Hand-over note, visit to a field-sprayer builder

The customer supplies implements to a large tractor maker, which reopens the contract every year. The tractor maker now wants an electric agricultural drone under its own badge. It is to spread fertiliser and seed on ground that is too wet or too steep for wheels. The design must stay settled for years at 30,000 a year. Rolling bearings and screws must be catalogue sizes that several suppliers make.

What they need:
- Payload: 50 kg of granules at about 0.85 kg a litre.
- Hover: 6 minutes fully loaded on one battery, at about 13 kW.
- Battery: the pack that they already charge, 52.2 V, 30 Ah, 12 kg, 126 x 280 x 288 mm plus handle and plug. It gives 400 A, or 700 A for 10 s, and is changed without tools.
- Mass ready to fly, without granules: 60 kg at most.
- Working size: within a 3.5 m square, propellers included.
- Transport: made small by one person without tools, to fit a pickup bed 1.5 m long and 1.4 m wide under a cover 1.0 m high. It must know if it hasn't been opened out properly.
- Spreading: a 6 m swath from 3 m up, shut off within 1.5 s at the headland. The pilot must see how much is left.
- If one motor stops, it should still come down under control.
- It follows the ground, sees obstacles and holds its line to a few centimetres.
- A liquid tank with pumps, from another supplier, will later take the hopper's place. Spray nozzles and hoses stay on the aircraft for it.
- Fertiliser dust, rain, 0 to 40 °C, and a hose-down every evening.

We have machining, sheet metal, welding, tube work, finishing and electronics assembly in house, and regular suppliers for castings, forgings, extrusions, mouldings, composites, springs, rubber and pressed parts.

# The design

**What the aircraft must carry**

It weighs 51 kg ready to fly, so 101 kg at take-off. On average, each of the four arms then lifts 248 N (101 x 9.81 / 4). The motors turn 48 rpm per volt, so they can't pass 2,506 rpm on 52.2 V. Hover needs an estimated 1,860 rpm. Thrust grows with speed squared, so at that voltage no arm lifts more than about 450 N.

**1. Eight rotors inside 3.5 m**

- Eight propellers of 1,372 mm side by side need a ring about 5.0 m across. That fails.
- Four large single rotors would fit and draw less power, but one stopped motor drops the aircraft.
- I stack the eight in four coaxial pairs. Front and rear discs pass about 24 mm apart in plan, and the whole measures about 2.78 x 3.10 m.

The motors lean inward, about 13 degrees in front and 7 behind.

**2. Power and torque**

Two rotors of 1.48 m² at 124 N each need 1.45 kW ideally. I add 28% for the lower one working in the upper one's wash, and assume 57% overall efficiency. That gives 3.25 kW an arm, 13 kW in all.

Each motor then gives about 7.3 N m (88% of 1,625 W, at 195 rad/s) against 12 N m rated. Direct-drive outrunners therefore need no gearbox. Each runs on a hollow 25 mm shaft in two 6905 bearings.

**3. Arms that fold past each other**

Removable arms would mean unplugging two power cables on each arm, and a hose at the rear. So the arms fold: the front pair backward, the rear pair forward.

With upright hinge pins, the front upper blades would lie at about 598 mm height, in the way of the rear tubes at 577 mm. I lean all pins 8 degrees back and 5 inward. The folded front motors then sit near 377 mm and the rear ones near 696 mm. Each arm snaps into a fork on the side beam.

**4. A hinge that flight loads don't open**

The pins stand nearly along the lift, so lift bends the joint but hardly pulls it open. At 450 N the joint sees 329 N m (731 mm lever). It meets on a box rim 56 x 68 mm.

A hand lever hooks a steel pin with a 6 degree wedge. Its tangent, 0.105, is below normal dry friction, so it doesn't back off when dry. A magnet in the lever tells a Hall sensor that the arm is locked.

The arm is a 50 x 46 mm carbon tube. At the socket's mouth it carries 82 MPa at full thrust (450 N x 631 mm / 3,480 mm³). The bolt slots 28 mm further in must still be worked out.

**5. Blades that fold but must hold 4.6 kN**

A blade weighs about 0.22 kg, with its centre 0.305 m from the axis. At 2,500 rpm it pulls 4.6 kN. A tightened M8 bolt alone would yield, so each blade turns on a hardened 12 mm sleeve held in bored seats in hub and clamp. The sleeve sees about 94 MPa (12.3 N m / 131 mm³). The moulded eye sees about 31 MPa (4.6 kN / 150 mm²) before notch, lift, fatigue and heat; its strength isn't shown until those are worked out.

**6. Room for the load**

50 kg at 0.85 kg a litre is 59 L. A hopper hung wholly below the frame, with the 332 x 312 mm inside plan that fits between the beams, would have to be over 560 mm deep. The beams are only 530 mm above the ground. So the hopper passes through the frame and widens above it: about 34 L above the beams and 33 L below its shoulder.

It rests on three load cells, which show what is left. Its load sits in front of the rotors' middle, so the battery stands behind it and offsets part of that.

In a rough descent the frame can drop faster than an empty hopper falls, and its weight alone wouldn't keep it on the cells. So a catch knob is screwed by hand into each flank, with its rim 3 mm below the side beam. That play lets the cells read true. The front can then rise by about 6 mm (3 x 275 / 139), while the buffers on the side cells stand 7 mm deep in the hopper's shoulder.

**7. Metering and throwing**

- A toothed disc with two 80 degree windows turns 85 degrees to shut, which leaves 5 degrees of overlap. The belt to the spinner runs between the two outlets.
- The servo's 2 N m, geared three to one, gives a peak of about 5.4 N m after losses. I estimate that the gate needs 3 for the second that a stroke takes.
- The spinner turns at 1,300 rpm, so its vane ends move at 11.3 m/s. Its motor gives 0.9 N m, or 123 W. At 0.9 kg/s the grain alone takes 115 W (0.9 x 11.3²), so the rate possible with belt and stirrer has to be worked out.
- A 16 to 1 reducer on the same shaft turns a stirrer against bridging.
- The landing hoops rise in the middle, to about 125 mm under the tube, so grain thrown straight out to the sides, from below 94 mm, passes under them.

**8. Nozzles under the rear rotors**

A fixed 18 mm tube passes through each lower motor's 21 mm bore. At the rear it carries a lance with an atomizer, about 270 mm below the blades. In front it carries a radio aerial.

**9. Cables and hoses**

- A plus and a minus lead of 25 mm² run side by side in each side beam, so that their fields largely cancel. A steady climb is estimated at 400 A, so 200 A a side; the terminals are rated 240 A. That takes all the battery gives, before the spreader's share, so the climb must be capped. Each lead then sheds 28 W a metre (200² x 0.0175 / 25) in a closed duct; its temperature is still to be calculated.
- Each speed controller has its own cable, fused at 80 A. The cable is coiled in the arm tube to give slack at the fold.
- The compass sits low in the rear right leg, away from these currents.
- Rear-arm hoses end in unions on the frame, ready for the liquid tank.

**Making, at 30,000 a year**

- Side and cross beams: 6061-T6 extrusions with cable ducts and screw ports. One side beam, tapped in both walls, fits left and right.
- Hinge roots, arm and leg sockets, motor mounts, bases and bells: die-cast A380 with drafted walls, machined only at mating faces and holes. Motor bases alone are 240,000 a year.
- Blade hubs, clamps and latch levers: forged 6061-T6.
- Blades, spreader housings, arm rests and lances: moulded PA6-GF30.
- Nose, tail and pod covers: moulded ASA, drawn from an open side; the nose tray also needs a slide for its front face.
- Hopper: blown HDPE. Lid and port cap: moulded TPE.
- Landing hoops: 26 mm 6061 tube, bent in the T4 temper and then aged to T6.
- Gate: 304 sheet, stamped and hobbed. Its pinion is sintered. Motor shafts and spindle: turned 303.
- Bought: battery, stators and magnet rings, carbon tubes, bearings, belt, gear motor, servo, atomizer motors, radars, cameras, aerials, load cells.

**Assembly and service**

1. Bolt beams and hinge roots together.
2. Bond and bolt the leg sockets to the hoops, screw them under the beams and clamp the crossbars.
3. Fit arm rests, load cells, battery socket and guides, rear radar and tail cover.
4. Build each arm complete with motors, controllers and propellers; pin it to its root and fit the latch.
5. Fit the nose tray with its boards, then hood and front cover.
6. Lock the spreader under the hopper with two knobs, lower both in and screw a catch knob into each flank. Add lid and battery.

The hopper lifts out, once its two catch knobs are unscrewed and its cable is unplugged at the rear left leg, and the battery slides up, both without tools. A controller comes off after its lids; its supply cable and motor leads unplug.

**Check against the brief**

- 50 kg of granules: met, about 67 L against 59.
- 6 minutes at 13 kW: uses 1.3 of 1.57 kWh; to be tested in flight.
- 60 kg: met, 51 kg.
- 3.5 m square: met, 2.78 x 3.10 m.
- Pickup bed: met, about 1.12 x 1.24 x 0.85 m with the blades folded.
- Folding and battery change by hand: met, by levers and a release key; the tipping below stays open.
- Lock warning: met, one sensor an arm.
- 6 m swath: to be tested.
- Shut-off: 0.94 s at the servo's rated speed, but the gate's 3 N m exceeds the 2 rated there; the maker must give the speed at 3. To be tested in grain.
- Load display: to be tested for accuracy in flight.
- One motor stopped: missed at full load. The partner would need 2,630 rpm. At 2,250 rpm it lifts 181 N, enough for about 20 kg of granules. The motors must be wound faster, so that one holds 2,630 rpm at about 14.6 N m (2 x 7.3), with a reserve for steering and for the front arms, which carry more than the average. A pair can then lift more than 450 N, so the motors' heating, the controllers, fuses, cables, blade roots, arms, hinges and latches must be worked out again.
- Ground following, obstacles and line: radars, cameras and two satellite aerials are fitted; to be tested.
- Liquid tank: nozzles, hoses and unions fitted; met.
- Dust, rain and hose-down: sealed bearings, potted controllers, vent membranes. The nose tray, with bare boards, is open by up to 3 mm round the front beam, and the hood over it is open from below, by up to about 30 mm along each side of the tray. Both gaps must be closed; to be tested.
- 0 to 40 °C: not shown; motor and controller heat, and the battery's current when cold, need sums first.
- Catalogue rolling bearings and screws: met (6905, 688; standard metric and tapping sizes).

Weak spots:
- With the front arms folded, the rear ones open, and battery and hopper out, it is close to tipping backward. The landing hoops must reach further back, clear of the folded front rotors, by a length to be worked out from the centre of gravity in that state; until then, battery and hopper must be in before any arm is folded or opened, and stay in until all four are.
- Glass-filled blades twist more than carbon-filled ones would, so their pitch under load needs testing.
- No sensor tells whether the hopper's two catch knobs are in. Each needs a switch before release. Rough descents with an empty hopper must be flown.
- How the hinge pin and the latch share the 329 N m, and what the faster motors add to it, needs a sum for pins, lugs and hook, then a static pull test, and a shake test with the wedge wet.

The model that follows still has the slower motors, the shorter hoops and no switches at the catch knobs. I won't release it until all three are changed, because each could hurt someone.

design.py (build123d, millimetres) builds the pieces and their assembly, and ends with product, the parts list, where each made piece names the folder of its shop programs. Its other words: bodies: what moves as one, the first standing still; joins: how the copies of a body hold; joints: a tree, each at 0 in the pose drawn; stops: copies that meet at the end of a range; couples: gears, screws, belts and cables; springs: their two ends; cables: drawn only; order: each copy with the way it comes from, and how far; show: about six seconds of the product at work; yearly: how many are made in a year; spec: the ratings, loads, sizes and flows of such a product; drives: what moves each axis; tools: tool points with their payload; balances: it walks, flies, swims or balances. Part 1 of 5:

FILE: design.py
"""Coaxial eight-rotor agricultural drone with folding arms, granule hopper and spreader."""
import functools
from collections import defaultdict, namedtuple
from math import acos, atan2, cos, degrees, hypot, pi, radians, sin, sqrt, tan

from build123d import *


# A drilled hole; thread is the tapped depth, and d is then the thread's size.
Bore = namedtuple("Bore", "at along d depth thread ream", defaults=(0, False))
X, Y, Z = Vector(1, 0, 0), Vector(0, 1, 0), Vector(0, 0, 1)
BOTH = (1, -1)
PITCH = {3: 0.5, 4: 0.7, 5: 0.8, 6: 1.0, 8: 1.25}
CLEAR = {3: 3.4, 4: 4.5, 5: 5.5, 6: 6.6, 8: 8.2}
PILOT, TAPPING_CLEAR, POST_HOLE = 2.3, 3.2, 8.6  # for 2.9 tapping screws
DRAFT, CAST_DRAFT, FORGE_DRAFT = 1, 1.5, 4
WALL, SLIT = 2.5, 0.3  # SLIT: how far each half of a clamp stands back from its middle
CAST_STOCK, FORGE_STOCK = 0.4, 0.8  # on faces that are machined

# Frame
BEAM_Z, BEAM_SLOPE, BEAM_OUT = 530, 9.5, 190
BEAM_W, BEAM_H, BEAM_WALL, BEAM_FLANGE = 25, 60, 2, 5  # walls
BEAM_WEB, TAPPED_WALL = (13.4, 15.2), 4  # the webs take the bolts' squeeze
BEAM_RIB = (9, 2.5)  # on each flange, for the screws' threads
BEAM_ENDS = (-290, 354)
BEAM_IN, BEAM_Y = BEAM_OUT - BEAM_W, BEAM_OUT - BEAM_W / 2
BEAM_SLOTS, SLOT_H = ((-283, -205), (275, 368)), 26  # cable ways
CROSS_X = {"front": 332, "middle": -95, "rear": -269}
CROSS_W = {"front": 36, "middle": 26, "rear": 36}
CROSS_H, CROSS_PORT, PORT_BOSS = 52, 19, 11
NOSE_SLOT, CORNER_SLOT, SOCKET_SLOT = (22, 142), (132, 180), (56, 20)  # cable ways
CROSS_SLOTS = {"front": {1: NOSE_SLOT, -1: CORNER_SLOT}, "middle": {}, "rear": {1: CORNER_SLOT}}
TRAY_SCREW_Y, TAIL_SCREW_Y, SOCKET_SCREW_Y, RADAR_SCREW_Y, CROSS_SCREW_X = 110, 100, 48, 55, 11
CELL_X, CELL_SIZE, CELL_SCREWS = 175, (70, 16, 12), (-54, -40)  # load cells
COUPLING_X, COUPLING_SCREW = -180, 20
REST_X, REST_SCREW, REST_W = {"front": 165, "rear": -62}, (20, 16), 20
REST_R, REST_T, REST_LIP, REST_MOUTH, REST_FLARE, REST_WEB = 25.6, 3.6, (-9, 20), 29.6, 14, (5, 3)
BUMPER, BUMPER_X = (13, 6.5, 4), 10.5  # head, its height, stem
TAIL_LEAD_Z, TAIL_GROMMET = -7, (10, 14, 18, 1.5)
GUIDE_Y, GUIDE_SIZE, GUIDE_SCREW, GUIDE_FLARE = 90, (26, 50, 10), 19, (5, 15)

# Landing gear: corners of a hoop as (x, z), in a plane that leans inward
LEG_D, LEG_WALL, LEG_BEND, LEG_Y, LEG_LEAN = 26, 1.5, 52, 209, 5
LEG_CORNERS = [(-408, 13), (-220, 13), (-128, 139), (118, 139), (225, 13), (346, 13), (374, 130)]
LEG_TOP_X = {"front": 310, "rear": -254}
LEG_GAP, LEG_SLEEVE, LEG_BOLT, LEG_SCREWS, LEG_PLATE = 14, 66, 44, (27, 52, 77), 6
LEG_SEAT, LEG_GUSSETS, LEG_GUSSET_H, LEG_TIE = LEG_D + 0.2, (11, -8.5), 30, {"front": 13, "rear": 1}  # the gussets stand inboard and outboard of the screws
COMPASS_DOWN, COMPASS_L, COMPASS_LEAD_X = 410, 40, -7  # in the rear right leg, far from the heavy currents
BAR_D, BAR_WALL, BAR_Z, BAR_SHORT = 20, 1.5, 200, 15
TEE_LENGTH, TEE_REACH, TEE_WALL, TEE_SCREWS, TEE_PIN = 68, 48, 3, ((21, 21), (21, -21)), 40

# Arms: the fold pins lean back and inward, so that the folded arms pass each other
FOLD_PITCH, FOLD_ROLL = 8, 5
HINGE_AT = {"front": (343, 220, 478), "rear": (-279, 231, 577)}
ARM_AZIMUTH = {"front": 62.5, "rear": 127.5}
ARM_ROLL = {"front": 10, "rear": 2}
HINGE_HAND = {"front": 1, "rear": -1}
FOLD = {"front": 180 - ARM_AZIMUTH["front"], "rear": ARM_AZIMUTH["rear"]}
ARM_LENGTH, CANT, CANT_BACK = 731, 4, 60
TUBE_D, TUBE_WALL, TUBE_SEAT, TUBE_PASSAGE = 50, 2, 50.3, 45
HINGE_W, HINGE_H, HINGE_R, HINGE_WALL = 56, 68, 9, 3.5
HINGE_PIN, HINGE_PIN_D, HINGE_PIN_THREAD, HINGE_PIN_HEAD = (-14, 44), 9.95, 12, (17, 4.5)
KNUCKLE_R, KNUCKLE_Z, KNUCKLE_CUT, LUG_IN, LUG_OUT = 11, 25, (34.5, 60, 27, 10), 26.05, 33
HINGE_PIN_END, HINGE_PIN_KEY, HINGE_PIN_NECK = 0.2 - 2 * LUG_OUT, (6, 3), 8 - 0.65 * PITCH[8]
BUSH = (10, 12, 12, 18, 1)  # bore, outside, length, flange, its thickness
ROOT_PLATE, ROOT_FLOOR, ROOT_SPAN, ROOT_BOLT = 5, 6.5, {"front": (215, 335), "rear": (-268, -135)}, {"front": 228, "rear": -148}
SOCKET_BOX, SOCKET_LENGTH, SOCKET_BOLT, SLEEVE_D, SLEEVE_PAD = 36, 100, 72, 57, 29.5
LATCH_PIN, CATCH_PIN, LATCH_T, LATCH_OPEN, LATCH_LUG = (28, -54), (-12, -54), 16, 12, (8.4, 15)
LEVER_BACK, LEVER_HEEL = 13, 23.2  # off its pin the lever rests with its heel on the socket, 2 degrees past shut
LEVER = [(-57, 11), (-57, 7), (-47, -4.5), (-42.6, -4.5), (-42.6, 3.4), (-16, 3.4), (-7, -9), (10, -9), (45, 8), (112, 10), (118, 18), (108, 21),
         (72, 20), (63, LEVER_HEEL), (55, LEVER_HEEL), (42, 19), (4, LEVER_BACK), (-5, 22.1), (-13, 22.1), (-14, LEVER_BACK), (-48, LEVER_BACK)]
GRIP_PIN, GRIP_PIN_D = (66, 14.5), 4  # the finger grip beyond this pin is forged with the lever
SPRING_X, SPRING_D, SPRING_WIRE, SPRING_SEATS, SPRING_FREE = 7, 6, 0.9, (-44, -28.6), 20
SENSOR_X, MAGNET = -7, (6, 2)  # the sensor reads the lever's magnet: 7 mT latched, 65 mT lifted, none folded
# The hook's flank is a self-locking wedge: the spring drives it along the catch pin until the arm's rims are tight
CATCH_D, HOOK_W, HOOK_R, HOOK_WEDGE, HOOK_TAKE_UP = 8, 9, 3, 6, 1.5

# Arm tip, from the point where the motor axis is canted against the tube
TIP_SLEEVE, TIP_TUBE_END, TIP_WINDOW, TIP_WINDOW_D, TIP_BOLT = -100, -6, -62, 24, -84
MOUNT_SEAT, MOUNT_DRUM, MOUNT_FLOOR, MOUNT_WALL, MOUNT_THROAT, MOTOR_BOLT_R = 31, 68, -21, 3, 28, 58.5
STEM_D, STEM_WALL, STEM_ENDS, MOUNT_FLOOR_T, MOUNT_GATE_X = 18, 1.5, (-172, -9), 4, 107
STEM_BOSS, STEM_BOSS_ENDS, STEM_SCREW_Z, STEM_PEG_Z, STEM_PIN = 28, (-6.5, 12.5), -15.5, -151, 3.6  # holes for the mount's screw and the lance's pegs
POD_WAIST, POD_END, POD_SHIFT, POD_WALL = (79, 68, 33), (57.5, 57, 59), 10, 2
POD_SCREWS, POD_GRIP, POD_SEAM = ((-33, 46), (78, 14)), 22, (29, 1.2, 0.5)
ESC_X, ESC_Y, ESC_L, ESC_BACK, ESC_FIN, ESC_PORT, ESC_LEAD = -57, 30, 96, 17, 26, (44, 4), (12.5, 18)
PHASE_PLUG, POTTING_Y = (7, 8.6, 8), 5  # its hole, its body and its length; the level of the resin
ESC_H, ESC_BOARD, PAD_T, BOARD_T, LENS, LENS_Y = 2 * SLEEVE_PAD, (86, 56), 1, 1.6, (18, 52, 10), 16
LAMP_LEAD_Z, ESC_LAMP_AT = 20, (-40.5, 20)

# Motor, from its seat on the mount
STATOR_D, STATOR_H, STATOR_BORE, STATOR_Z = 100, 33, 50, 29
ROTOR_D, ROTOR_BORE, ROTOR_Z, BELL_Z, BELL_TOP, COOLER_D, HUB_Z = 108, 105, 27, 68, 71, 126, 76
MOTOR_BEARING, BEARING_Z = (25, 30, 42, 9), (4, 53)  # 6905: bore, inner ring, outside, width
TOWER_TOP, TOWER_BORE, BASE_T, BEARING_SEAT = STATOR_Z + STATOR_H, 38, 4, MOTOR_BEARING[2] - 0.03
SHAFT_D, SHAFT_BORE, SHAFT_HEAD, CLIP_GROOVE = MOTOR_BEARING[0] + 0.01, 21, (27.97, 9), (23.9, 1.3)  # groove to DIN 471
HUB_PILOT, SHIM, BEARING_SPACER = (28, 5), (25.1, 35, 0.5), (25.2, 28)  # the shaft's head centres the blade hub
BELL_BORE, BELL_SPIGOT = SHAFT_D - 0.06, 65.5
STATOR_SEAT, STATOR_PILOT, STATOR_GRIP = STATOR_BORE + 0.07, STATOR_BORE - 0.1, 20  # the stator grips only below the upper bearing
HUB_SCREWS = [(x * 14, y * 22) for x in BOTH for y in BOTH]
COOLER_T, COOLER_SCREWS = 2, [(x * 29.7, y * 29.7) for x in BOTH for y in BOTH]
HUB_T, HUB_BOSS, HUB_PIVOT, PIVOT_R, CLAMP_T, STEM_HOLE = 6, 38, (-4.5, 7.5), 38, 5, 22
BLADE_EYE, BLADE_T, BLADE_FOLD = 32, 10, 117
# Each blade turns in a bush on a steel sleeve, which its bolt clamps between seats in hub and clamp
SLEEVE, SLEEVE_SEAT, BLADE_BUSH = (8.2, 11.97, 18), (12, 2.4), (12.02, 14)
PIVOT_WASHER, WASHER_T, BOW_T, BOW_SET = (12.3, 20), 1, 0.4, 0.2  # a bowed spring washer gives the blade its friction
BLADE_Z = HUB_Z + HUB_PIVOT[1] + WASHER_T + BLADE_T / 2
CLAMP_Z = HUB_Z + HUB_PIVOT[1] + SLEEVE[2] - 2 * SLEEVE_SEAT[1]
# Blade sections: distance from the pivot, leading edge, trailing edge, thickness, pitch, rise
BLADE = [(7, 13, -13, 6, 0, 0), (20, 14, -14, 6, 1, 0), (40, 16, -18, 6.4, 7, 0), (70, 21, -31, 6.6, 16, 0), (100, 25, -45, 6.8, 20, 0.5),
         (140, 28, -55, 6.8, 20, 1.5), (190, 29, -58, 6.6, 17, 3), (280, 27, -51, 6, 13, 7), (400, 23, -39, 5, 10, 15),
         (520, 18, -27, 4, 8, 24), (600, 14, -20, 3, 7, 31), (648, 9, -16, 2.4, 7, 35)]
ROTOR_ANGLE = {("front", 1): (345, 350), ("front", -1): (80, 15), ("rear", 1): (75, 70), ("rear", -1): (88, 110)}

# Lance and atomizer, from the middle of the motor mount
LANCE_TOP, LANCE_GRIP, LANCE_ELBOW, LANCE_HEAD, LANCE_END = -141, -205, -232, (-80, -316), -332
LANCE_D, LANCE_GRIP_D, ATOMIZER_D, ATOMIZER_NECK, ATOMIZER_H, DISC_D = 29, 39, 52, 30, 52, 74
LANCE_SCREWS = ((13.5, -160), (-13.5, -160), (-100, -322), (-60, -322))
ATOMIZER_COLLAR = (35, 3.3, 5.5)  # it lies on the floor of the lance
AERIAL_END, AERIAL_D, AERIAL_SCREW_Z, ATOMIZER_SHAFT, DISC_SEAT = -252, 26, -146, 6, 7

# Shells. A facet is a point and its normal's azimuth and elevation; each has its mirror image.
HOOD_SEAM, NOSE_FACE, TRAY_FLOOR, TRAY_SILL = 35, 440, 405, 439
HOOD_DECK = [(280, 0, 571, 0, 70), (0, 189, 500, 90, 3), (274, 0, 515, 180, 4), (456, 0, 490, 0, 4), (385, 189, 500, 78, 3),
             (300, 189, 515, 135, 4), (330, 176, 553, 72, 42), (0, 0, 440, 0, -90)]
HOOD_HUMP = [(300, 0, 592, 0, 78), (274, 0, 512, 180, 9), (478, 0, 554, 0, 28), (500, 0, 490, 0, 4), (395, 77, 541, 72, 38),
             (500, 42, 490, 50, 4), (0, 112, 500, 90, 3), (0, 0, 440, 0, -90)]
VENT_FACET, VENT_SIZE, VENT_SCREW = HOOD_HUMP[4], (70, 20), 40
MEMBRANE_T, MEMBRANE_SET = 1, 0.7  # its foam frame, free and under the grille
TRAY = [(0, 0, TRAY_FLOOR, 0, -90), (280, 0, 515, 180, -2), (280, 144, 515, 99.5, -2), (280, 128, TRAY_FLOOR, 99.5, -45),
        (415, 0, TRAY_FLOOR, 0, -60), (480, 0, 0, 0, 0), (0, 0, 560, 0, 90)]
FRONT_PLATE = [(452, 0, 0, 0, 0), (440, 171, 460, 86, 0), (440, 0, 489, 0, 74), (440, 0, 420, 0, -70), (400, 0, 0, 180, 0)]
FRONT_BEAK = [(492, 0, 478, 0, -22), (490, 40, 470, 42, -8), (440, 0, 488, 0, 79), (440, 0, 422, 0, -72), (440, 100, 0, 80, 0), (400, 0, 0, 180, 0)]
TAIL_RIM, TAIL_LEDGE, TAIL_TOP, TAIL_STEP = 525, 611, 642, -304
TAIL_DECK = [(0, 0, TAIL_TOP, 0, 90), (0, 187, TAIL_LEDGE, 90, 5), (-246, 0, TAIL_LEDGE, 0, 2), (-302, 0, TAIL_LEDGE, 180, 4), (0, 0, 560, 0, -90)]
TAIL_BODY = [(0, 0, 647, 0, 90), (0, 133, TAIL_RIM, 90, 2), (-254, 0, TAIL_RIM, 0, 2), (-358, 0, TAIL_RIM, 180, 2), (-355, 0, 600, 180, 45),
             (-342, 133, TAIL_RIM, 135, 2), (0, 0, 480, 0, -90)]
SHELL_R = 7
HOOD_SCREWS = [(x, side * y) for x, y in ((303, 122), (416, 142)) for side in BOTH]
COVER_BOLT, LAMP_AT, EYE_AT = (112, 432), (152, 457), (55, 465)
RADAR_X, RADAR_D, RADAR_SEAT, RADAR_COLLAR, RADAR_TOP, RADAR_BOLT_R = 433, 76, 578, 594, 677, 22
RTK_AT, CAMERA_AT, GIMBAL_SCREWS, GIMBAL_LEAD_X = (-272, 155), (460, 0, 369), ((402, 12), (402, -12)), 390
PLUG_DOWN, PLUG_BACK, PLUG_L = 80, 25, 62  # the payload's plug behind the left leg

# Boards: centre, size and screw places
POWER_T = 2
POWER_BOARD = ((393, 0, 424), (72, 240), [(x * 30, y) for x in BOTH for y in (-113, 0, 113)])
FLIGHT_BOARD = ((CROSS_X["front"], 0), (60, 90), [(x * CROSS_SCREW_X, y * 39) for x in BOTH for y in BOTH])
DRIVER_BOARD = ((36, 56), [(-2, y * 23) for y in BOTH])
VOLTS, CLIMB_AMPS, PEAK_AMPS = 52.2, 50, 77  # of each motor: in a steady loaded climb, and for 10 s; it hovers on 31
BOARD_R, ESC_SUPPLY_X, ESC_PHASE_X = 2, TIP_WINDOW - ESC_X, 39
ARM_SOCKET, SOCKET_PINS = (20, 10, 13), (6, 4)  # keyed socket of an arm cable, with two power and two bus contacts; its power pins' place and hole
TERMINAL_X, TERMINAL_Y = 22, {"front": (103, 90), "rear": (77, 64)}
MAIN_TERMINAL, MAIN_TERMINAL_X, MAIN_TERMINAL_Y, LUG = (16, 8, 14), 14, {"plus": 9, "minus": 40}, (2.5, 14, 20)
MAIN_PIN, MAIN_PIN_HOLE, MAIN_PINS = (1.5, 3), 1.75, [(2.54 * (i - 2.5), 2.54 * (j - 2.5)) for i in range(6) for j in range(6)]
POWER_PLUGS = {"front radar": (-14, 12), "stereo camera": (-14, -12), "flight board": (-15.5, 0), "gimbal": (-26, 12), "radio": (-24, -24),
               "spray board": (-24, 24), "payload": (-24, 93), "rear radar": (-22, 45), "left lamp": (0, 114), "right lamp": (2, -114),
               "battery": (-22, -47), "compass": (-22, -36),
               "front left lock": (-22, 77), "front right lock": (-22, -77), "rear left lock": (-22, 61), "rear right lock": (-22, -61)}
FLIGHT_PLUGS = {"supply": (25, 0), "left aerial": (-24, 22), "right aerial": (-24, -30), "left cell": (-23, 40), "right cell": (-23, -40),
                "rear cell": (0, -40)}
DRIVER_PLUGS = {"supply": (-12, 1), "motor 1": (10.5, 21), "motor 2": (10.5, -21), "servo": (-13, -13.5)}  # all take their leads from the side
SPRAY_AT, RADIO_AT, RADIO_SCREW = (312, 45, 416), (312, -55, 415), 36
GEL_MOUNT, INERTIA_T, INERTIA_R, SPACER_H = (9, 10), 2.5, 3, 2.5  # the flight board and its steel plate ride on gel, at about 18 Hz

# Battery
BATTERY_X, BATTERY_W, BATTERY_Z, BATTERY_HEAD, SOCKET_H = (-245, -119), 280, (360, 648), 130, 22
CLASP_X, CLASP_Y, CLASP_Z = (-4, 12), SOCKET_SCREW_Y - 6, (5, 8)  # the battery's clasps catch in the socket's ends

# Hopper
SHOULDER, HOPPER_WALL, HOPPER_R, HOPPER_BLEND = 46, 3, 14, 3.5
CELL_PAD, PAD_LOADED = (14, 5), 4  # rubber pads on the load cells
GROOVE = (12.4, 7, 171, 2)  # width, depth, inner end and radius of the shoulder's two grooves, which sit on the side cells
HOPPER_TOP = [(0, 0, 787, 90, 88.5), (0, 236, 0, 90, 0), (-108, 0, 0, 178.5, 0), (264, 0, 0, 1.5, 0), (-38, 236, 0, 135, 0), (222, 236, 0, 45, 0),
              (0, 236, 746, 90, 50), (-108, 0, 748, 178.5, 32), (264, 0, 745, 1.5, 40)]
HOPPER_BODY = [(0, 0, 680, 0, 90), (0, 159, 0, 90, 0), (-78, 0, 0, 178.5, 0), (260, 0, 0, 1.5, 0), (-54, 159, 0, 135, 0), (212, 159, 0, 45, 0),
               (0, 0, 193, 90, -88.5), (0, 159, 240, 90, -55), (-78, 0, 222, 178, -42), (260, 0, 290, 3, -56), (212, 159, 315, 50, -30)]
RECESS_X, RECESS_Z, RECESS_DEPTH, RECESS_R = (60, 156), (345, 500), 6, 16  # in each flank, from behind the side beam down
MOUTH_X, MOUTH_SIZE, MOUTH_CORNER, MOUTH_Z, LID_SKIRT = 66, (270, 290), 45, 804, 12
MOUTH_BEAD, MOUTH_BEAD_AT = 1, 7  # the lid is stretched over this bead
PORT_AT, PORT_SLOPE, PORT_D, PORT_HOLE, PORT_H, PORT_CAP_H = (205, 0, 253), 56, 76, 50, 20, 13
PORT_BEAD, PORT_BEAD_AT = 0.8, 9  # the bead that the cap snaps over
NECK_D, NECK_Z, LOCK_Z = 104, 168, 180
NECK_NUT, NECK_SEATS = (7, 13, 1.2, 3.2), 8  # shank, flange, their lengths; ribs under the neck's end
KEEPER = (52, 3, 10)  # the knob in each flank that keeps the hopper down: its place along the side beam, its play beneath it, its radius

# Spreader
SPREADER_X, DECK_Z, DECK_T, BASE_Z, THROAT_TOP = 15, 134, 3, 105, 189
CASE_PLAN = [(112, 24), (40, 62), (-48, 62), (-96, 30)]
DRIVE_X, DRIVE_D, DRIVE_H, DRIVE_PILOT, DRIVE_COVER_SCREW, DRIVE_SHAFT, BELT_TAKE_UP = 82.5, 42, 46, 25, 31, 8, 1.6
DRIVE_SCREWS = [(x * 12.4, y * 12.4) for x in BOTH for y in BOTH]
GATE_TEETH, PINION_TEETH, GEAR_MODULE, BACKLASH, GATE_T, GATE_TURN, GATE_HOLE = 108, 36, 1, 0.15, 2, 85, 21.3
WIPER, WIPER_GAP, BED_T = (11, 52, 1.5), 1.3, 1.5  # the gate runs between two felts, on the deck and on a steel bed
GATE_Z, SERVO_X, PINION_T = DECK_Z - WIPER_GAP - GATE_T, -GEAR_MODULE * (GATE_TEETH + PINION_TEETH) / 2, 3.5
BED_Z, BED_PINS, BED_HOLE = GATE_Z - WIPER_GAP - BED_T, ((-34, 0), (40, 16), (40, -16)), 3
# Standard servo, from the end of its collar: case, its middle, its two ends, the ears' seat; 25-tooth spline
SERVO_CASE, SERVO_MID, SERVO_ENDS, SERVO_EARS, SPLINE = (20, 40.4), 10.1, (1.6, 38.3), 9.1, (5.9, 25, 3.8)
SPLINE_PLAY = 0.08
SERVO_Z, SERVO_SCREWS = GATE_Z + GATE_T + 0.4, [(x * 5, SERVO_MID + y * 24.75) for x in BOTH for y in BOTH]
WINDOW = (21, 47, 80)  # inner and outer radius, angle
SPINNER_BEARING = (8, 10.6, 16, 5)  # 688: bore, inner ring, outside, width
CASE_SCREWS = [(x * 40, y * 48) for x in BOTH for y in BOTH]
PULLEY_D, PULLEY_Z, PULLEY_H, BELT_W = 18.3, 112.7, 16, 9
FENDER_D, FENDER_T, DIMPLES, SPINNER_D, SPINNER_Z, SPINNER_HUB, VANES = 240, 2, 22, 170, 82, 12, 6
SPINDLE_D, SPINNER_SEAT = SPINNER_BEARING[0] + 0.012, SPINNER_BEARING[2] - 0.07
SPINDLE_ENDS, SPINDLE_FLAT, STIRRER_Z, STIRRER, SPINNER_WASHER_T = (71, 146), 3, 172, (4.025, 84), 1.6
REDUCER, REDUCER_EAR, REDUCER_RATIO = (28, 28), (21, 8), 16  # it turns the stirrer at 81 rpm, and caps the spindle's bore
SPREADER_BOARD_AT, LEAD_HOLES = (-58, 0, BASE_Z + 10), ((DRIVE_X + 22, 5), (SERVO_X, -24))


# ---------------------------------------------------------------- places

BEAM = Pos(0, 0, BEAM_Z) * Rot(0, BEAM_SLOPE, 0)
FLIP = Rot(180, 0, 0)
POD_IN_TIP = Rot(0, -CANT, 0) * Pos(CANT_BACK, 0, 0)
SPREADER = Pos(SPREADER_X, 0, 0)
SPRAY_BOARD = Pos(SPRAY_AT) * Rot(0, 0, 180)  # its supply plug faces the power board


def point(frame, *xyz):
    return (frame * Pos(Vector(*xyz))).position


def way(frame, direction):
    return point(frame, direction) - frame.position


def facing(at, z_dir, x_dir=None):
    return Plane(Vector(at), x_dir=x_dir, z_dir=Vector(z_dir)).location


def polar(r, angle, z=0):
    return Vector(r * cos(radians(angle)), r * sin(radians(angle)), z)


def normal(azimuth, elevation):
    return polar(cos(radians(elevation)), azimuth, sin(radians(elevation)))


def beam_z(x, above=0):
    """Height at x of the plane that lies so far above the side beams' axis."""
    return BEAM_Z - x * tan(radians(BEAM_SLOPE)) + above / cos(radians(BEAM_SLOPE))


def cross_frame(which):
    return Pos(CROSS_X[which], 0, beam_z(CROSS_X[which]))


def arm_frame(end, side):
    """On the hinge's mating face: x along the arm, z along the fold pin."""
    x, y, z = HINGE_AT[end]
    return Pos(x, side * y, z) * Rot(side * FOLD_ROLL, 0, 0) * Rot(0, -FOLD_PITCH, 0) * Rot(0, 0, side * ARM_AZIMUTH[end])


def hinge_frame(end, side):
    """The arm's frame, turned over where needed so that the fold pin is on +y."""
    return arm_frame(end, side) * (FLIP if side * HINGE_HAND[end] < 0 else Pos())


def tip_frame(end, side):
    return arm_frame(end, side) * Pos(ARM_LENGTH - CANT_BACK, 0, 0) * Rot(side * ARM_ROLL[end], 0, 0)


def rest_frame(end, side):
    """On the side beam's outer face: x outboard, y up, z along the folded arm."""
    x = REST_X[end]
    return Pos(x, side * BEAM_OUT, beam_z(x)) * Rot(0, -FOLD_PITCH, 0) * facing((0, 0, 0), X * side, Y * side)


def leg_frame(side):
    """The plane of a landing hoop is this frame's xz."""
    return Pos(0, side * LEG_Y, LEG_D / 2) * Rot(side * LEG_LEAN, 0, 0) * Pos(0, 0, -LEG_D / 2)


def leg_line(end):
    """Where a leg's axis meets the side beam's underside, and its way down, in the hoop's plane."""
    x = LEG_TOP_X[end]
    top = Vector(x, 0, (beam_z(x, -BEAM_H / 2) - LEG_D / 2) / cos(radians(LEG_LEAN)) + LEG_D / 2)
    knee = LEG_CORNERS[0 if end == "rear" else -1]
    return top, (Vector(knee[0], 0, knee[1]) - top).normalized()


def leg_socket_frame(end, side):
    top, down = leg_line(end)
    return leg_frame(side) * facing(top, down, Y.cross(down))


def bar_joint(end, side):
    top, down = leg_line(end)
    return point(leg_frame(side), top + down * ((BAR_Z - top.Z) / down.Z))


def tee_frame(end, side):
    """x along the crossbar, inboard; the leg lies in the xy plane and rises along y."""
    up = way(leg_frame(side), -leg_line(end)[1])
    return facing(bar_joint(end, side), (Y * -side).cross(up), Y * -side)


def vent_frame(side):
    x, y, z, azimuth, elevation = VENT_FACET
    out = normal(side * azimuth, elevation)
    return facing((x, side * y, z), out, out.cross(normal(*HOOD_DECK[0][3:])) * side)


# ---------------------------------------------------------------- features

def outline(points, radius=0, plane=Plane.XY):
    points = [tuple(p)[:2] for p in points]
    if sum(a[0] * b[1] - a[1] * b[0] for a, b in zip(points, points[1:] + points[:1])) < 0:
        points.reverse()
    with BuildSketch(plane) as sketch:
        Polygon(*points, align=None)
        if radius:
            fillet(sketch.vertices(), radius)
    return sketch.sketch


def panel(w, h, radius, plane=Plane.XY):
    with BuildSketch(plane) as sketch:
        RectangleRounded(w, h, radius)
    return sketch.sketch


def level(z, x=0, y=0):
    return Plane((x, y, z), x_dir=X, z_dir=Z)


def turned(profile, at=Pos(), mode=Mode.ADD):
    """Revolves (r, z) points about the z axis of a place."""
    revolve(outline(profile, plane=Plane(at * Plane.XZ.location)), Axis(at.position, way(at, Z)), mode=mode)


def rod(a, b, d, d_end=None):
    a, b = Vector(a), Vector(b)
    plane, length = Plane(a, z_dir=b - a), (b - a).length
    return Solid.make_cone(d / 2, d_end / 2, length, plane) if d_end else Solid.make_cylinder(d / 2, length, plane)


def boss(root, tip, d, draft=DRAFT):
    """A drafted boss or core pin, d across at its tip."""
    return rod(root, tip, d + 2 * (Vector(tip) - Vector(root)).length * tan(radians(draft)), d)


def block(xs, ys, zs):
    low = [min(v) for v in (xs, ys, zs)]
    return Solid.make_box(*(abs(v[1] - v[0]) for v in (xs, ys, zs)), level(low[2], *low[:2]))


def rib(a, b, z_root, z_tip, t, draft=DRAFT):
    """A drafted wall from a to b in plan, t thick at its tip."""
    a, b = Vector(*tuple(a)[:2]), Vector(*tuple(b)[:2])
    grow = 2 * abs(z_tip - z_root) * tan(radians(draft))
    return Solid.make_loft([Wire.make_rect((b - a).length + g, t + g, Plane((a + b) / 2 + Z * z, x_dir=b - a, z_dir=Z))
                            for z, g in ((z_root, grow), (z_tip, 0))], True)


def prism(points, plane, length, radius=0):
    return Solid.extrude(outline(points, radius, plane).face(), plane.z_dir * length)


def cut(*solids):
    add(list(solids), mode=Mode.SUBTRACT)


def drill(bores):
    for b in bores:
        r = (b.d - PITCH[b.d] if b.thread else b.d) / 2
        mouth = [(b.d / 2, 0), (b.d / 2, b.thread), (r, b.thread)] if b.thread else [(r, 0)]
        turned([(0, 0), *mouth, (r, b.depth), (0, b.depth + 0.6 * r)], facing(b.at, b.along), Mode.SUBTRACT)


def drilled(blank, bores):
    with BuildPart() as part:
        add(blank)
        drill(bores)
    return part.part


def faceted(facets, radius, inset=0):
    """The convex body within the facets and their mirror images, with round edges; inset gives the room behind a wall."""
    core = block((-1000, 1000), (-1000, 1000), (-100, 1000))
    for x, y, z, azimuth, elevation in facets:
        for side in BOTH if azimuth % 180 else (1,):
            out = normal(side * azimuth, elevation)
            core = core.split(Plane(Vector(x, side * y, z) - out * radius, z_dir=out), Keep.BOTTOM)
    with BuildPart() as body:
        add(core)
        offset(amount=radius - inset, kind=Kind.ARC)
    return body.part.solid()


def other_hand(piece, plane=Plane.XZ):
    with BuildPart() as part:
        add(piece)
        mirror(about=plane, mode=Mode.REPLACE)
    return part.part


def gear(teeth, plane):
    """Involute teeth of 20 degrees, one of them on +x."""
    pitch_r = GEAR_MODULE * teeth / 2
    base_r, root_r, tip_r = pitch_r * cos(radians(20)), pitch_r - 1.25 * GEAR_MODULE, pitch_r + GEAR_MODULE
    involute = lambda r: tan(a := acos(min(base_r / r, 1))) - a
    half = lambda r: degrees(pi / 2 / teeth - BACKLASH / 2 / pitch_r + involute(pitch_r) - involute(r))
    edges = []
    for k in range(teeth):
        rise, fall = ([polar(r, 360 * k / teeth + s * half(r)) for r in (root_r, pitch_r, tip_r)] for s in (-1, 1))
        edges += [Edge.make_three_point_arc(*rise), Edge.make_line(rise[2], fall[2]), Edge.make_three_point_arc(*fall[::-1]),
                  Edge.make_line(fall[0], polar(root_r, 360 * (k + 1) / teeth - half(root_r)))]
    return plane * Face(Wire(edges))


# ---------------------------------------------------------------- frame and landing gear

def beam_section():
    """Outside and voids of the side beam as (y, z): a cable duct between two cells for bolts and screws."""
    corners = lambda w, h, c, z=0: [(sy * (w - a), z + sz * (h - b)) for sy, sz in ((1, 1), (-1, 1), (-1, -1), (1, -1))
                                    for a, b in (((0, c), (c, 0)) if sy == sz else ((c, 0), (0, c)))]
    low, high = BEAM_WEB[1], BEAM_H / 2 - BEAM_FLANGE
    cell, w = corners(BEAM_W / 2 - TAPPED_WALL, (high - low) / 2, 0.5, (high + low) / 2), BEAM_RIB[0] / 2
    cell[2:2] = [(w + 0.5, high), (w, high - BEAM_RIB[1]), (-w, high - BEAM_RIB[1]), (-w - 0.5, high)]
    cells = cell, [(y, -z) for y, z in cell[::-1]]
    return corners(BEAM_W / 2, BEAM_H / 2, 1), corners(BEAM_W / 2 - BEAM_WALL, BEAM_WEB[0], 0.3), *cells


def make_beam_plug():
    """Its two spigots are 0.3 over the beam's cells; the hole drains the duct, or passes a lead"""
    low, high, w = BEAM_WEB[1], BEAM_H / 2 - BEAM_FLANGE - BEAM_RIB[1], BEAM_W - 2 * TAPPED_WALL
    with BuildPart() as part:
        extrude(panel(BEAM_W - 0.4, BEAM_H - 0.4, 2), 2, taper=10)
        for s in BOTH:
            at = level(0, 0, s * (high + low) / 2)
            extrude(panel(w + 0.3, high - low + 0.3, 2, at), -6, taper=DRAFT)
            extrude(panel(w - 4, high - low - 4, 1, at), -6, taper=-DRAFT, mode=Mode.SUBTRACT)
        Hole(2)
    return part.part


def cross_bolts(which):
    return [Vector(CROSS_X[which], 0, beam_z(CROSS_X[which]) + s * CROSS_PORT) for s in BOTH]


def root_bolts(end):
    return [point(BEAM, ROOT_BOLT[end], 0, s * CROSS_PORT) for s in BOTH]


def leg_screws(end):
    """Along the side beam, toward the bay from where the leg meets it."""
    top = point(BEAM.inverse(), leg_socket_frame(end, 1).position).X
    return [top - HINGE_HAND[end] * d for d in LEG_SCREWS]


def side_beam_bores():
    across = lambda p: point(BEAM.inverse(), p.X, BEAM_W / 2, p.Z)
    through = [p for which in CROSS_X for p in cross_bolts(which)] + [p for end in HINGE_AT for p in root_bolts(end)]
    bores = [Bore(across(p), -Y, CLEAR[6], BEAM_W + 2) for p in through]
    tapped = [across(point(rest_frame(end, 1), b.at)) for end in HINGE_AT for b in rest_bores(1)] + [Vector(COUPLING_X, 0, s * COUPLING_SCREW) for s in BOTH]
    bores += [Bore((p.X, s * BEAM_W / 2, p.Z), Y * -s, 4, 9, 7.5) for p in tapped for s in BOTH]  # in both walls, so that it fits either side
    bores += [Bore((CELL_X + x, 0, BEAM_H / 2), -Z, 4, 11, 9) for x in CELL_SCREWS]
    return bores + [Bore((x, 0, -BEAM_H / 2), Z, 6, 12, 10) for end in HINGE_AT for x in leg_screws(end)]


def make_side_beam():
    with BuildPart() as part:
        for k, points in enumerate(beam_section()):
            extrude(outline(points, plane=Plane.YZ.offset(BEAM_ENDS[0])), BEAM_ENDS[1] - BEAM_ENDS[0], mode=Mode.SUBTRACT if k else Mode.ADD)
        with BuildSketch(Plane.XZ):
            for a, b in BEAM_SLOTS:
                with Locations(((a + b) / 2, 0)):
                    SlotOverall(b - a, SLOT_H)
        extrude(amount=BEAM_W, both=True, mode=Mode.SUBTRACT)
        drill(side_beam_bores())
    return part.part


def cross_section(which):
    """A box with a screw port under its top and over its bottom."""
    back = BEAM_WALL if which == "front" else TAPPED_WALL
    with BuildSketch(Plane.XZ) as sketch:
        RectangleRounded(CROSS_W[which], CROSS_H, 1.5)
        with Locations(((back - BEAM_WALL) / 2, 0)):
            RectangleRounded(CROSS_W[which] - BEAM_WALL - back, CROSS_H - 2 * TAPPED_WALL, 0.6, mode=Mode.SUBTRACT)
        with Locations((0, CROSS_PORT), (0, -CROSS_PORT)):
            Circle(PORT_BOSS / 2)
            Circle((6 - PITCH[6]) / 2, mode=Mode.SUBTRACT)
    return sketch.sketch


def cross_bores(which):
    top, back = CROSS_H / 2, -CROSS_W[which] / 2
    bores = [Bore((0, s * BEAM_IN, z * CROSS_PORT), Y * -s, 6, 22, 18) for s in BOTH for z in BOTH]
    if which == "front":
        bores += [Bore((x, y, top), -Z, 3, 8, 6) for x, y in FLIGHT_BOARD[2]]
        bores += [Bore((x * CROSS_SCREW_X, s * TRAY_SCREW_Y, -top), Z, 4, 8, 6) for s in BOTH for x in BOTH]
    if which == "middle":
        bores += [Bore((0, y, top), -Z, 4, 17, 15) for y in CELL_SCREWS]
        bores += [Bore((back, s * GUIDE_Y + k * GUIDE_SCREW, 0), X, 4, 8, 6) for s in BOTH for k in BOTH]
    if which == "rear":
        bores += [Bore((-CROSS_SCREW_X, s * y, top), -Z, 4, 8, 6) for s in BOTH for y in (TAIL_SCREW_Y, SOCKET_SCREW_Y)]
        bores += [Bore((back, s * RADAR_SCREW_Y, -12), X, 4, 8, 6) for s in BOTH]
        bores += [Bore((back, s * TAIL_SCREW_Y, TAIL_LEAD_Z), X, TAIL_GROMMET[1], TAPPED_WALL + 1) for s in BOTH]
    return bores


def cross_beam(which):
    with BuildPart() as part:
        extrude(cross_section(which), BEAM_IN, both=True)
        for wall, (a, b) in CROSS_SLOTS[which].items():
            with BuildSketch(Plane.YZ):
                with Locations(*[(s * (a + b) / 2, 0) for s in BOTH]):
                    SlotOverall(b - a, SLOT_H)
            extrude(amount=wall * CROSS_W[which], mode=Mode.SUBTRACT)
        if which == "rear":
            with BuildSketch():
                SlotOverall(*SOCKET_SLOT, rotation=90)
            extrude(amount=CROSS_H, mode=Mode.SUBTRACT)
        drill(cross_bores(which))
    return part.part


def make_front_beam():
    return cross_beam("front")


def make_middle_beam():
    return cross_beam("middle")


def make_rear_beam():
    return cross_beam("rear")


def root_seat(end, lift=0):
    """The left side beam's outer face in the arm's frame, with x along the beam."""
    return Plane(arm_frame(end, 1).inverse() * BEAM * facing((0, BEAM_OUT + lift, 0), Y, X))


def lug(points, radius, z0, z1, parting):
    """A plate between two heights, drafted both ways along x from the parting."""
    xs = [p[0] for p in points]
    lean = lambda x: abs(x - parting) * tan(radians(CAST_DRAFT))
    stations = sorted({min(xs), parting, max(xs)})
    with BuildPart() as plate:
        extrude(outline(points, plane=level(z0)), z1 - z0)
        for corner, r in radius.items():
            fillet(plate.edges().filter_by(Axis.Z).sort_by_distance((*points[corner], z0))[0], r)
        edge = [(x, z0 + lean(x)) for x in stations] + [(x, z1 - lean(x)) for x in stations[::-1]]
        extrude(outline(edge, plane=Plane.XZ), 100, both=True, mode=Mode.INTERSECT)
    return [plate.part, plate.part.mirror(Plane.XY)]


def knuckle_cores(hand):
    at = Vector(HINGE_PIN[0], hand * HINGE_PIN[1])
    return [boss(at + Z * (s * 150), at, BUSH[1] - 2) for s in BOTH]


@functools.cache
def root_casting(end):
    hand, depth, grow = HINGE_HAND[end], 95, 95 * tan(radians(CAST_DRAFT))
    (pin_x, pin_y), (catch_x, catch_y) = HINGE_PIN, CATCH_PIN
    seat, (s0, s1) = root_seat(end), ROOT_SPAN[end]
    with BuildPart() as room:
        w, h = HINGE_W - 2 * HINGE_WALL, HINGE_H - 2 * HINGE_WALL
        loft([panel(w, h, 6, Plane.YZ), panel(w - grow, h - grow, 5, Plane.YZ.offset(-depth))])
        split(bisect_by=root_seat(end, ROOT_FLOOR))
    with BuildPart() as knuckle:
        with BuildSketch():
            with Locations((pin_x, hand * pin_y)):
                Circle(KNUCKLE_R)
            add(outline([(pin_x, hand * (pin_y + KNUCKLE_R)), (-depth, hand * (pin_y + KNUCKLE_R + grow)), (-depth, hand * 26), (-5, hand * 26), (-5, hand * pin_y)]))
        extrude(amount=HINGE_H, both=True)
        z = KNUCKLE_Z + 0.1
        extrude(outline([(0, z), (-depth, z + grow), (-depth, -z - grow), (0, -z)], plane=Plane.XZ), 100, both=True, mode=Mode.INTERSECT)
    with BuildPart() as part:
        loft([panel(HINGE_W, HINGE_H, HINGE_R, Plane.YZ), panel(HINGE_W + grow, HINGE_H + grow, HINGE_R + 1, Plane.YZ.offset(-depth))])
        add(knuckle.part)
        split(bisect_by=seat)
        foot = seat.shift_origin(seat.from_local_coords(((s0 + s1) / 2, 0)))
        face = Plane(foot.origin + X * (ROOT_PLATE / seat.z_dir.X), foot.x_dir, foot.z_dir)
        loft([panel(s1 - s0, BEAM_H, 10, foot), panel(s1 - s0 - 0.3, BEAM_H - 0.3, 9.85, face)])
        back = catch_x - 9
        ear = [(-1, -26), (-1, catch_y - 8), (back, catch_y - 9), (back, -40), (back, -26)]
        add(lug([(x, hand * y) for x, y in ear], {1: 7}, *LATCH_LUG, back))
        cut(room.part)
        for y, x0, w, h in ((0, 0, 36, 26), (hand * (pin_y - 3), pin_x - 10, 21, 41)):  # cable way, and the core behind the knuckle
            taper = grow * (1 if y else -1)
            loft([panel(w, h, 5, Plane((x0, y, 0), Y, X)), panel(w + taper, h + taper, 5, Plane((-depth, y, 0), Y, X))], mode=Mode.SUBTRACT)
        extrude(panel(5.4, 41, 2, Plane((-4, hand * 31.4, 0), Y, X)), -16, taper=CAST_DRAFT, mode=Mode.SUBTRACT)
        cut(*knuckle_cores(hand))
        with BuildSketch(Plane.YZ):
            RectangleRounded(HINGE_W, HINGE_H, HINGE_R)
            RectangleRounded(HINGE_W - 2 * HINGE_WALL, HINGE_H - 2 * HINGE_WALL, 6, mode=Mode.SUBTRACT)
        extrude(amount=CAST_STOCK)
    return part.part


def root_bores(end):
    hand, home = HINGE_HAND[end], arm_frame(end, 1).inverse()
    bores = [Bore(point(home, p + Y * (BEAM_OUT + t)), way(home, -Y), CLEAR[6], t + 1)
             for bolts, t in ((cross_bolts(end), ROOT_FLOOR), (root_bolts(end), ROOT_PLATE)) for p in bolts]
    return bores + [Bore((HINGE_PIN[0], hand * HINGE_PIN[1], KNUCKLE_Z), -Z, BUSH[1], 2 * KNUCKLE_Z + 2, ream=True),
                    Bore((CATCH_PIN[0], hand * CATCH_PIN[1], LATCH_LUG[1]), -Z, CATCH_D, 2 * LATCH_LUG[1] + 2, ream=True),
                    Bore((SENSOR_X, -hand * (HINGE_W / 2 + 0.5), 0), Y * hand, 5, 8, 6)]


def hinge_root(end):
    y0, y1, depth, cutter = KNUCKLE_CUT
    with BuildPart() as part:
        add(root_casting(end))
        split(bisect_by=Plane.YZ, keep=Keep.BOTTOM)
        with BuildSketch(Plane.YZ):
            with Locations(*[(HINGE_HAND[end] * (y0 + y1) / 2, s * (KNUCKLE_Z + cutter / 2)) for s in BOTH]):
                SlotCenterToCenter(y1 - y0, cutter)
        extrude(amount=-depth, mode=Mode.SUBTRACT)
        drill(root_bores(end))
    return part.part


def make_front_left_root():
    return hinge_root("front")


def make_front_right_root():
    return other_hand(hinge_root("front"))


def make_rear_left_root():
    return hinge_root("rear")


def make_rear_right_root():
    return other_hand(hinge_root("rear"))


def rest_bores(*sides):
    """The screws lie along the side beam's upper cell, which slopes against the fork; so each side has its own pair of holes."""
    (above, apart), tilt = REST_SCREW, radians(BEAM_SLOPE + FOLD_PITCH)
    return [Bore((3.88, above / cos(tilt) - side * s * apart * tan(tilt), s * apart), -X, CLEAR[4], 5) for side in sides or BOTH for s in BOTH]


def rest_fork(end):
    """On the folded arm's axis: x out of the fork."""
    pin = Pos(*HINGE_PIN)
    folded = rest_frame(end, 1).inverse() * hinge_frame(end, 1) * pin * Rot(0, 0, FOLD[end]) * pin.inverse()
    along = way(folded, X)
    return Pos(folded.position - along * (folded.position.Z / along.Z)) * Rot(0, 0, FOLD_ROLL) * Pos(REST_R - TUBE_D / 2, 0, 0)


def rest_lip(end, s):
    return rest_fork(end) * Pos(-1, s * REST_MOUTH, 0) * Rot(0, 0, s * REST_FLARE)


def bumper_seat(end, s):
    return rest_lip(end, s) * facing((BUMPER_X, -s * BUMPER[2] / 2, 0), Y * -s)


def bumper_bores(end):
    return [Bore(point(bumper_seat(end, s), 0, 0, -BUMPER[2]), way(bumper_seat(end, s), Z), BUMPER[2], BUMPER[2] + 1) for s in BOTH]


def rest_moulding(end):
    """The fork in which the folded arm lies; two rubber bumpers press it home, and a web stiffens the jaws."""
    fork, r, t, half, (web, web_t) = rest_fork(end), REST_R, REST_T, REST_W / 2, REST_WEB
    with BuildPart() as part:
        turned([(r, 0), (r + 0.3, half), (r + t, half), (r + t + 0.25, web_t / 2), (r + t + web - 0.1, web_t / 2), (r + t + web, 0)], fork)
        split(bisect_by=Plane(fork * Rot(0, -DRAFT, 0) * facing((0, 0, 0), -X)))
        for s in BOTH:
            add(rib(*[point(rest_lip(end, s), x, 0, 0) for x in REST_LIP], 0, half, t))
            add(rib((2, s * 29), point(fork, polar(r + 2.4, 180 - s * 28)), 0, half, t - 0.6))
        add(rib((2, -31), (2, 31), 0, REST_SCREW[1] + 6, t, 0.5))
        turned([(0, 0), (r, 0), (r + 0.3, half), (0, half)], fork, Mode.SUBTRACT)
        mirror(about=Plane.XY)
    return part.part


def make_front_arm_rest():
    return drilled(rest_moulding("front"), rest_bores() + bumper_bores("front"))


def make_rear_arm_rest():
    return drilled(rest_moulding("rear"), rest_bores() + bumper_bores("rear"))


def hoop_corners():
    ends = [top + down * LEG_GAP for top, down in map(leg_line, ("rear", "front"))]
    return [ends[0], *(Vector(x, 0, z) for x, z in LEG_CORNERS), ends[1]]


def hoop_bores():
    return [Bore(top + down * LEG_BOLT + Y * (LEG_D / 2), -Y, CLEAR[5], LEG_D + 1) for top, down in map(leg_line, HINGE_AT)]


def make_landing_hoop():
    corners = hoop_corners()
    with BuildPart() as part:
        with BuildLine():
            FilletPolyline(*corners, radius=LEG_BEND)
        with BuildSketch(Plane(corners[0], z_dir=corners[1] - corners[0])):
            Circle(LEG_D / 2)
            Circle(LEG_D / 2 - LEG_WALL, mode=Mode.SUBTRACT)
        sweep()
        drill(hoop_bores())
    return part.part


def leg_seat(end):
    """The left side beam's underside in the leg socket's frame, with x along the beam."""
    return Plane(leg_socket_frame(end, 1).inverse() * BEAM * facing((0, BEAM_Y, -BEAM_H / 2), -Z, X))


LEG_SLEEVE_D = LEG_D + 7
LEG_BOLT_SEAT = LEG_SLEEVE_D / 2 + (LEG_SLEEVE - LEG_BOLT + 5) * tan(radians(DRAFT))


def leg_socket_bores(end):
    """For its screws, the cross bolt, and a drain or the compass's lead."""
    seat = leg_seat(end)
    screws = [Bore(seat.from_local_coords((x, 0, 0)), seat.z_dir, CLEAR[6], LEG_PLATE + 1) for x in leg_screws(end)]
    return [*screws, Bore((0, LEG_BOLT_SEAT, LEG_BOLT), -Y, CLEAR[5], 2 * LEG_BOLT_SEAT), Bore((COMPASS_LEAD_X, 0, LEG_GAP), -Z, 4, 4)]


def leg_gussets(end):
    """Two webs that fall from the sleeve to the end of the foot, and one across that ties them to it."""
    seat, hand, far = leg_seat(end), HINGE_HAND[end], leg_screws(end)[-1]
    leg = far + hand * LEG_SCREWS[-1]
    on_seat = lambda x, y: seat.from_local_coords((x, y, 0))
    webs = [rib(on_seat(leg + hand * 2, y), on_seat(far - hand * 3, y), -36, LEG_GUSSET_H, 2.6, 0.8) for y in LEG_GUSSETS]
    webs.append(rib((0, 0), on_seat(leg - hand * LEG_TIE[end], LEG_GUSSETS[1]), -36, LEG_GUSSET_H - 1, 3.4, 0.8))
    high, low = on_seat(leg - hand * 14, 0) + Z * LEG_GUSSET_H, on_seat(far - hand * 3, 0) + Z * (LEG_PLATE + 3)
    slope = (low - high).cross(seat.y_dir)
    return [web.split(Plane(low, z_dir=slope * slope.Z), Keep.BOTTOM) for web in webs]


def leg_socket_casting(end):
    seat, far = leg_seat(end), leg_screws(end)[-1]
    length, width = LEG_SCREWS[-1] + 34, round(BEAM_OUT - leg_socket_frame(end, 1).position.Y + LEG_SLEEVE_D / 2 + 3)
    foot = seat.shift_origin(seat.from_local_coords((far + HINGE_HAND[end] * (length / 2 - 10), (width - BEAM_W) / 2 + 0.6)))
    face = Plane(foot.origin + Z * (LEG_PLATE / seat.z_dir.Z), foot.x_dir, foot.z_dir)
    with BuildPart() as part:
        add([boss((0, 0, -12), (0, 0, LEG_SLEEVE), LEG_SLEEVE_D), *leg_gussets(end)])
        split(bisect_by=seat)
        loft([panel(length, width, 6, foot), panel(length - 0.24, width - 0.24, 5.88, face)])
        cut(boss((0, 0, LEG_SLEEVE), (0, 0, LEG_GAP), LEG_SEAT - 1.6, 0.6), boss((0, 0, -12), (0, 0, LEG_GAP - 3), LEG_D + 1, 3))
    return part.part


def leg_socket(end):
    with BuildPart() as part:
        add(leg_socket_casting(end))
        cut(rod((0, 0, LEG_GAP), (0, 0, LEG_SLEEVE), LEG_SEAT))
        drill(leg_socket_bores(end))
    return part.part

def make_front_left_leg_socket():
    return leg_socket("front")


def make_front_right_leg_socket():
    return other_hand(leg_socket("front"))


def make_rear_left_leg_socket():
    return leg_socket("rear")


def make_rear_right_leg_socket():
    return other_hand(leg_socket("rear"))


BAR_HALF = round(bar_joint("front", 1).Y - BAR_SHORT)
CROSSBAR_BORES = [Bore((s * (bar_joint("front", 1).Y - TEE_PIN), 0, BAR_D / 2), -Z, PILOT, BAR_D + 1) for s in BOTH]


def make_crossbar():
    with BuildPart() as part:
        with BuildSketch(Plane.YZ):
            Circle(BAR_D / 2)
            Circle(BAR_D / 2 - BAR_WALL, mode=Mode.SUBTRACT)
        extrude(amount=BAR_HALF, both=True)
        drill(CROSSBAR_BORES)
    return part.part


TEE_PIN_SEAT = BAR_D / 2 + TEE_WALL + 0.5


def tee_cores():
    leg = polar(TEE_LENGTH, 90 - LEG_LEAN)
    return rod(-leg, leg, LEG_D), rod((0, 0, 0), (TEE_REACH + 1.2, 0, 0), BAR_D)


def tee_half(hole, boss_h):
    leg, half = polar(TEE_LENGTH, 90 - LEG_LEAN), TEE_LENGTH / 2
    with BuildPart() as part:
        add([rod(-leg, leg, LEG_D + 2 * TEE_WALL), rod((0, 0, 0), (TEE_REACH + 1, 0, 0), BAR_D + 2 * TEE_WALL)])
        extrude(outline([(0, -half + 2), (23, -half + 6), (38, 0), (23, half - 6), (0, half - 2)], 4), TEE_WALL - 0.5, taper=DRAFT)
        extrude(panel(2 * TEE_REACH, TEE_LENGTH, 3), LEG_D, taper=2, mode=Mode.INTERSECT)
        add([boss((x, y, 0), (x, y, boss_h), 6.4) for x, y in TEE_SCREWS])
        cut(*[rod((x, y, 0), (x, y, boss_h), hole) for x, y in TEE_SCREWS])
        if hole > PILOT:
            add(boss((TEE_PIN, 0, BAR_D / 2), (TEE_PIN, 0, TEE_PIN_SEAT), 7, 3))
            cut(rod((TEE_PIN, 0, 0), (TEE_PIN, 0, TEE_PIN_SEAT), hole))
        cut(*tee_cores())
        split(bisect_by=level(SLIT))
    return part.part


def make_tee_cap():
    return tee_half(TAPPING_CLEAR, TEE_WALL)


def make_tee_back():
    return other_hand(tee_half(PILOT, 8), Plane.XY)


def make_battery_guide():
    """A pocket, flared at the top (+y), for a runner of the battery"""
    (w, h, depth), (flare, rise) = GUIDE_SIZE, GUIDE_FLARE
    with BuildPart() as part:
        extrude(panel(2 * GUIDE_SCREW + 12, h, 4), WALL, taper=DRAFT)
        x, knee = (w - WALL) / 2, h / 2 - 2 - rise
        for s in BOTH:
            add([rib((s * x, 3 - h / 2), (s * x, knee + 0.4), 1, depth, WALL), rib((s * x, knee), (s * (x + flare), knee + rise), 1, depth, WALL)])
        add(rib((1 - w / 2, 4.5 - h / 2), (w / 2 - 1, 4.5 - h / 2), 1, depth, WALL, 0.5))
        with Locations((GUIDE_SCREW, 0), (-GUIDE_SCREW, 0)):
            Hole(CLEAR[4] / 2)
    return part.part


# ---------------------------------------------------------------- arms

SOCKET_BORES = [Bore((*HINGE_PIN, LUG_OUT), -Z, BUSH[0], 2 * LUG_OUT + 2, ream=True),
                Bore((*LATCH_PIN, LATCH_LUG[1]), -Z, 6, 2 * LATCH_LUG[1] + 2, ream=True),
                Bore((SOCKET_BOLT, 0, SLEEVE_PAD), -Z, CLEAR[5], 2 * SLEEVE_PAD),
                Bore((SPRING_X, SPRING_SEATS[1] - 1.6, 0), Y, SPRING_D + 0.2, 1.6)]
SOCKET_BOLT_SEAT = SLEEVE_D / 2 + (SOCKET_LENGTH - SOCKET_BOLT + 5) * tan(radians(DRAFT))


@functools.cache
def socket_casting():
    (pin_x, pin_y), (latch_x, latch_y), side = HINGE_PIN, LATCH_PIN, HINGE_W / 2
    with BuildPart() as part:
        extrude(panel(HINGE_W, HINGE_H, HINGE_R, Plane.YZ), SOCKET_BOX, taper=DRAFT)
        fillet(part.edges().group_by(Axis.X)[-1], 2)
        add(boss((SOCKET_BOX - 4, 0, 0), (SOCKET_LENGTH, 0, 0), SLEEVE_D))
        add(rod((0, 0, 0), (SOCKET_BOX - 4, 0, 0), SLEEVE_D + 2 * SOCKET_LENGTH * tan(radians(DRAFT)), SLEEVE_D + 2 * (SOCKET_LENGTH - SOCKET_BOX + 4) * tan(radians(DRAFT))))
        back = pin_x - KNUCKLE_R
        ear = [(back, pin_y - KNUCKLE_R), (back, pin_y + KNUCKLE_R), (0, pin_y + KNUCKLE_R + 1), (0, side + 3)]
        add(lug(ear, {0: 10, 1: 10}, LUG_IN - 0.95, HINGE_H / 2 - 0.1, 0))
        add(lug([ear[2], (SOCKET_BOX - 3, side - 3), (SOCKET_BOX - 3, 15), (0, 14)], {}, LUG_IN + 1.3, HINGE_H / 2 - 0.1, 0))
        add(lug([(0, 2 - side), (0, latch_y - 9), (latch_x + 8, latch_y - 8), (latch_x + 8, 5 - side)], {2: 8}, *LATCH_LUG, 0))
        extrude(panel(HINGE_W - 2 * HINGE_WALL, HINGE_H - 2 * HINGE_WALL, 6, Plane.YZ), SOCKET_BOX - HINGE_WALL, taper=CAST_DRAFT, mode=Mode.SUBTRACT)
        cut(boss((SOCKET_LENGTH, 0, 0), (SOCKET_BOX + 0.4, 0, 0), TUBE_SEAT - 2.8), boss((SOCKET_BOX + 1, 0, 0), (SOCKET_BOX - 5, 0, 0), TUBE_PASSAGE - 1, 3))
    return part.part


def make_arm_socket():
    with BuildPart() as part:
        add(socket_casting())
        cut(rod((SOCKET_BOX, 0, 0), (SOCKET_LENGTH, 0, 0), TUBE_SEAT))
        cut(*[block((-30, 0), (20, 60), zs) for zs in ((-LUG_IN, LUG_IN), (LUG_OUT, 40), (-40, -LUG_OUT))])
        drill(SOCKET_BORES)
    return part.part


def make_hinge_pin():
    (head_d, head_h), r, end = HINGE_PIN_HEAD, HINGE_PIN_D / 2, HINGE_PIN_END
    with BuildPart() as part:
        turned([(0, head_h), (head_d / 2 - 2, head_h), (head_d / 2, head_h - 2), (head_d / 2, 0), (r, 0), (r, end + 2.3),
                (HINGE_PIN_NECK / 2, end + 1.4), (HINGE_PIN_NECK / 2, end), (4, end), (4, end - HINGE_PIN_THREAD), (0, end - HINGE_PIN_THREAD)])
        with BuildSketch(level(head_h)):
            RegularPolygon(HINGE_PIN_KEY[0] / 2, 6, major_radius=False)
        extrude(amount=-HINGE_PIN_KEY[1], mode=Mode.SUBTRACT)
    return part.part


MAGNET_SEAT = Bore((SENSOR_X - LATCH_PIN[0], LEVER_BACK, 0), -Y, MAGNET[0] + 0.1, MAGNET[1] + 0.3)
LEVER_BORES = [Bore((0, 0, LATCH_T / 2), -Z, 6.05, LATCH_T + 2, ream=True),
               Bore((SPRING_X - LATCH_PIN[0], LEVER_BACK, 0), -Y, SPRING_D + 0.2, LEVER_BACK - SPRING_SEATS[0] + LATCH_PIN[1]),
               Bore((*GRIP_PIN, LATCH_T / 2), -Z, GRIP_PIN_D, LATCH_T + 2, ream=True),
               MAGNET_SEAT]


HOOK = Pos(CATCH_PIN[0] - LATCH_PIN[0], 0, 0) * Rot(0, 0, -HOOK_WEDGE) * Pos(-CATCH_D / 2, CATCH_D / 2 + HOOK_TAKE_UP, 0)  # corner of the seat


def lever_forging():
    with BuildPart() as part:
        with BuildSketch():
            add(outline(LEVER, 1.5))
        with BuildSketch(level(LATCH_T / 2)):
            add(outline(LEVER, 1.5))
            offset(amount=-LATCH_T / 2 * tan(radians(FORGE_DRAFT)))
        loft(ruled=True)
        mirror(about=Plane.XY)
    return part.part


def make_latch_lever():
    with BuildPart() as part:
        add(lever_forging())
        drill(LEVER_BORES)
        with BuildSketch(Plane(HOOK)):
            RectangleRounded(HOOK_W, 2 * HOOK_W, HOOK_R, align=(Align.MIN, Align.MAX))
        extrude(amount=LATCH_T, both=True, mode=Mode.SUBTRACT)
    return part.part


def make_latch_spring():
    with BuildPart() as part:
        with BuildSketch():
            Circle(SPRING_D / 2)
            Circle(SPRING_D / 2 - SPRING_WIRE, mode=Mode.SUBTRACT)
        extrude(amount=SPRING_SEATS[1] - SPRING_SEATS[0])
    return part.part


MOTOR_BOLTS = [polar(MOTOR_BOLT_R, a) for a in (45, 135, 225, 315)]
MOTOR_AXIS, DRUM_AT, DRUM_HALF = way(POD_IN_TIP, Z), POD_IN_TIP.position, MOUNT_SEAT + 4
STEM_AT = point(POD_IN_TIP, 0, 0, MOUNT_FLOOR - MOUNT_WALL / 2)
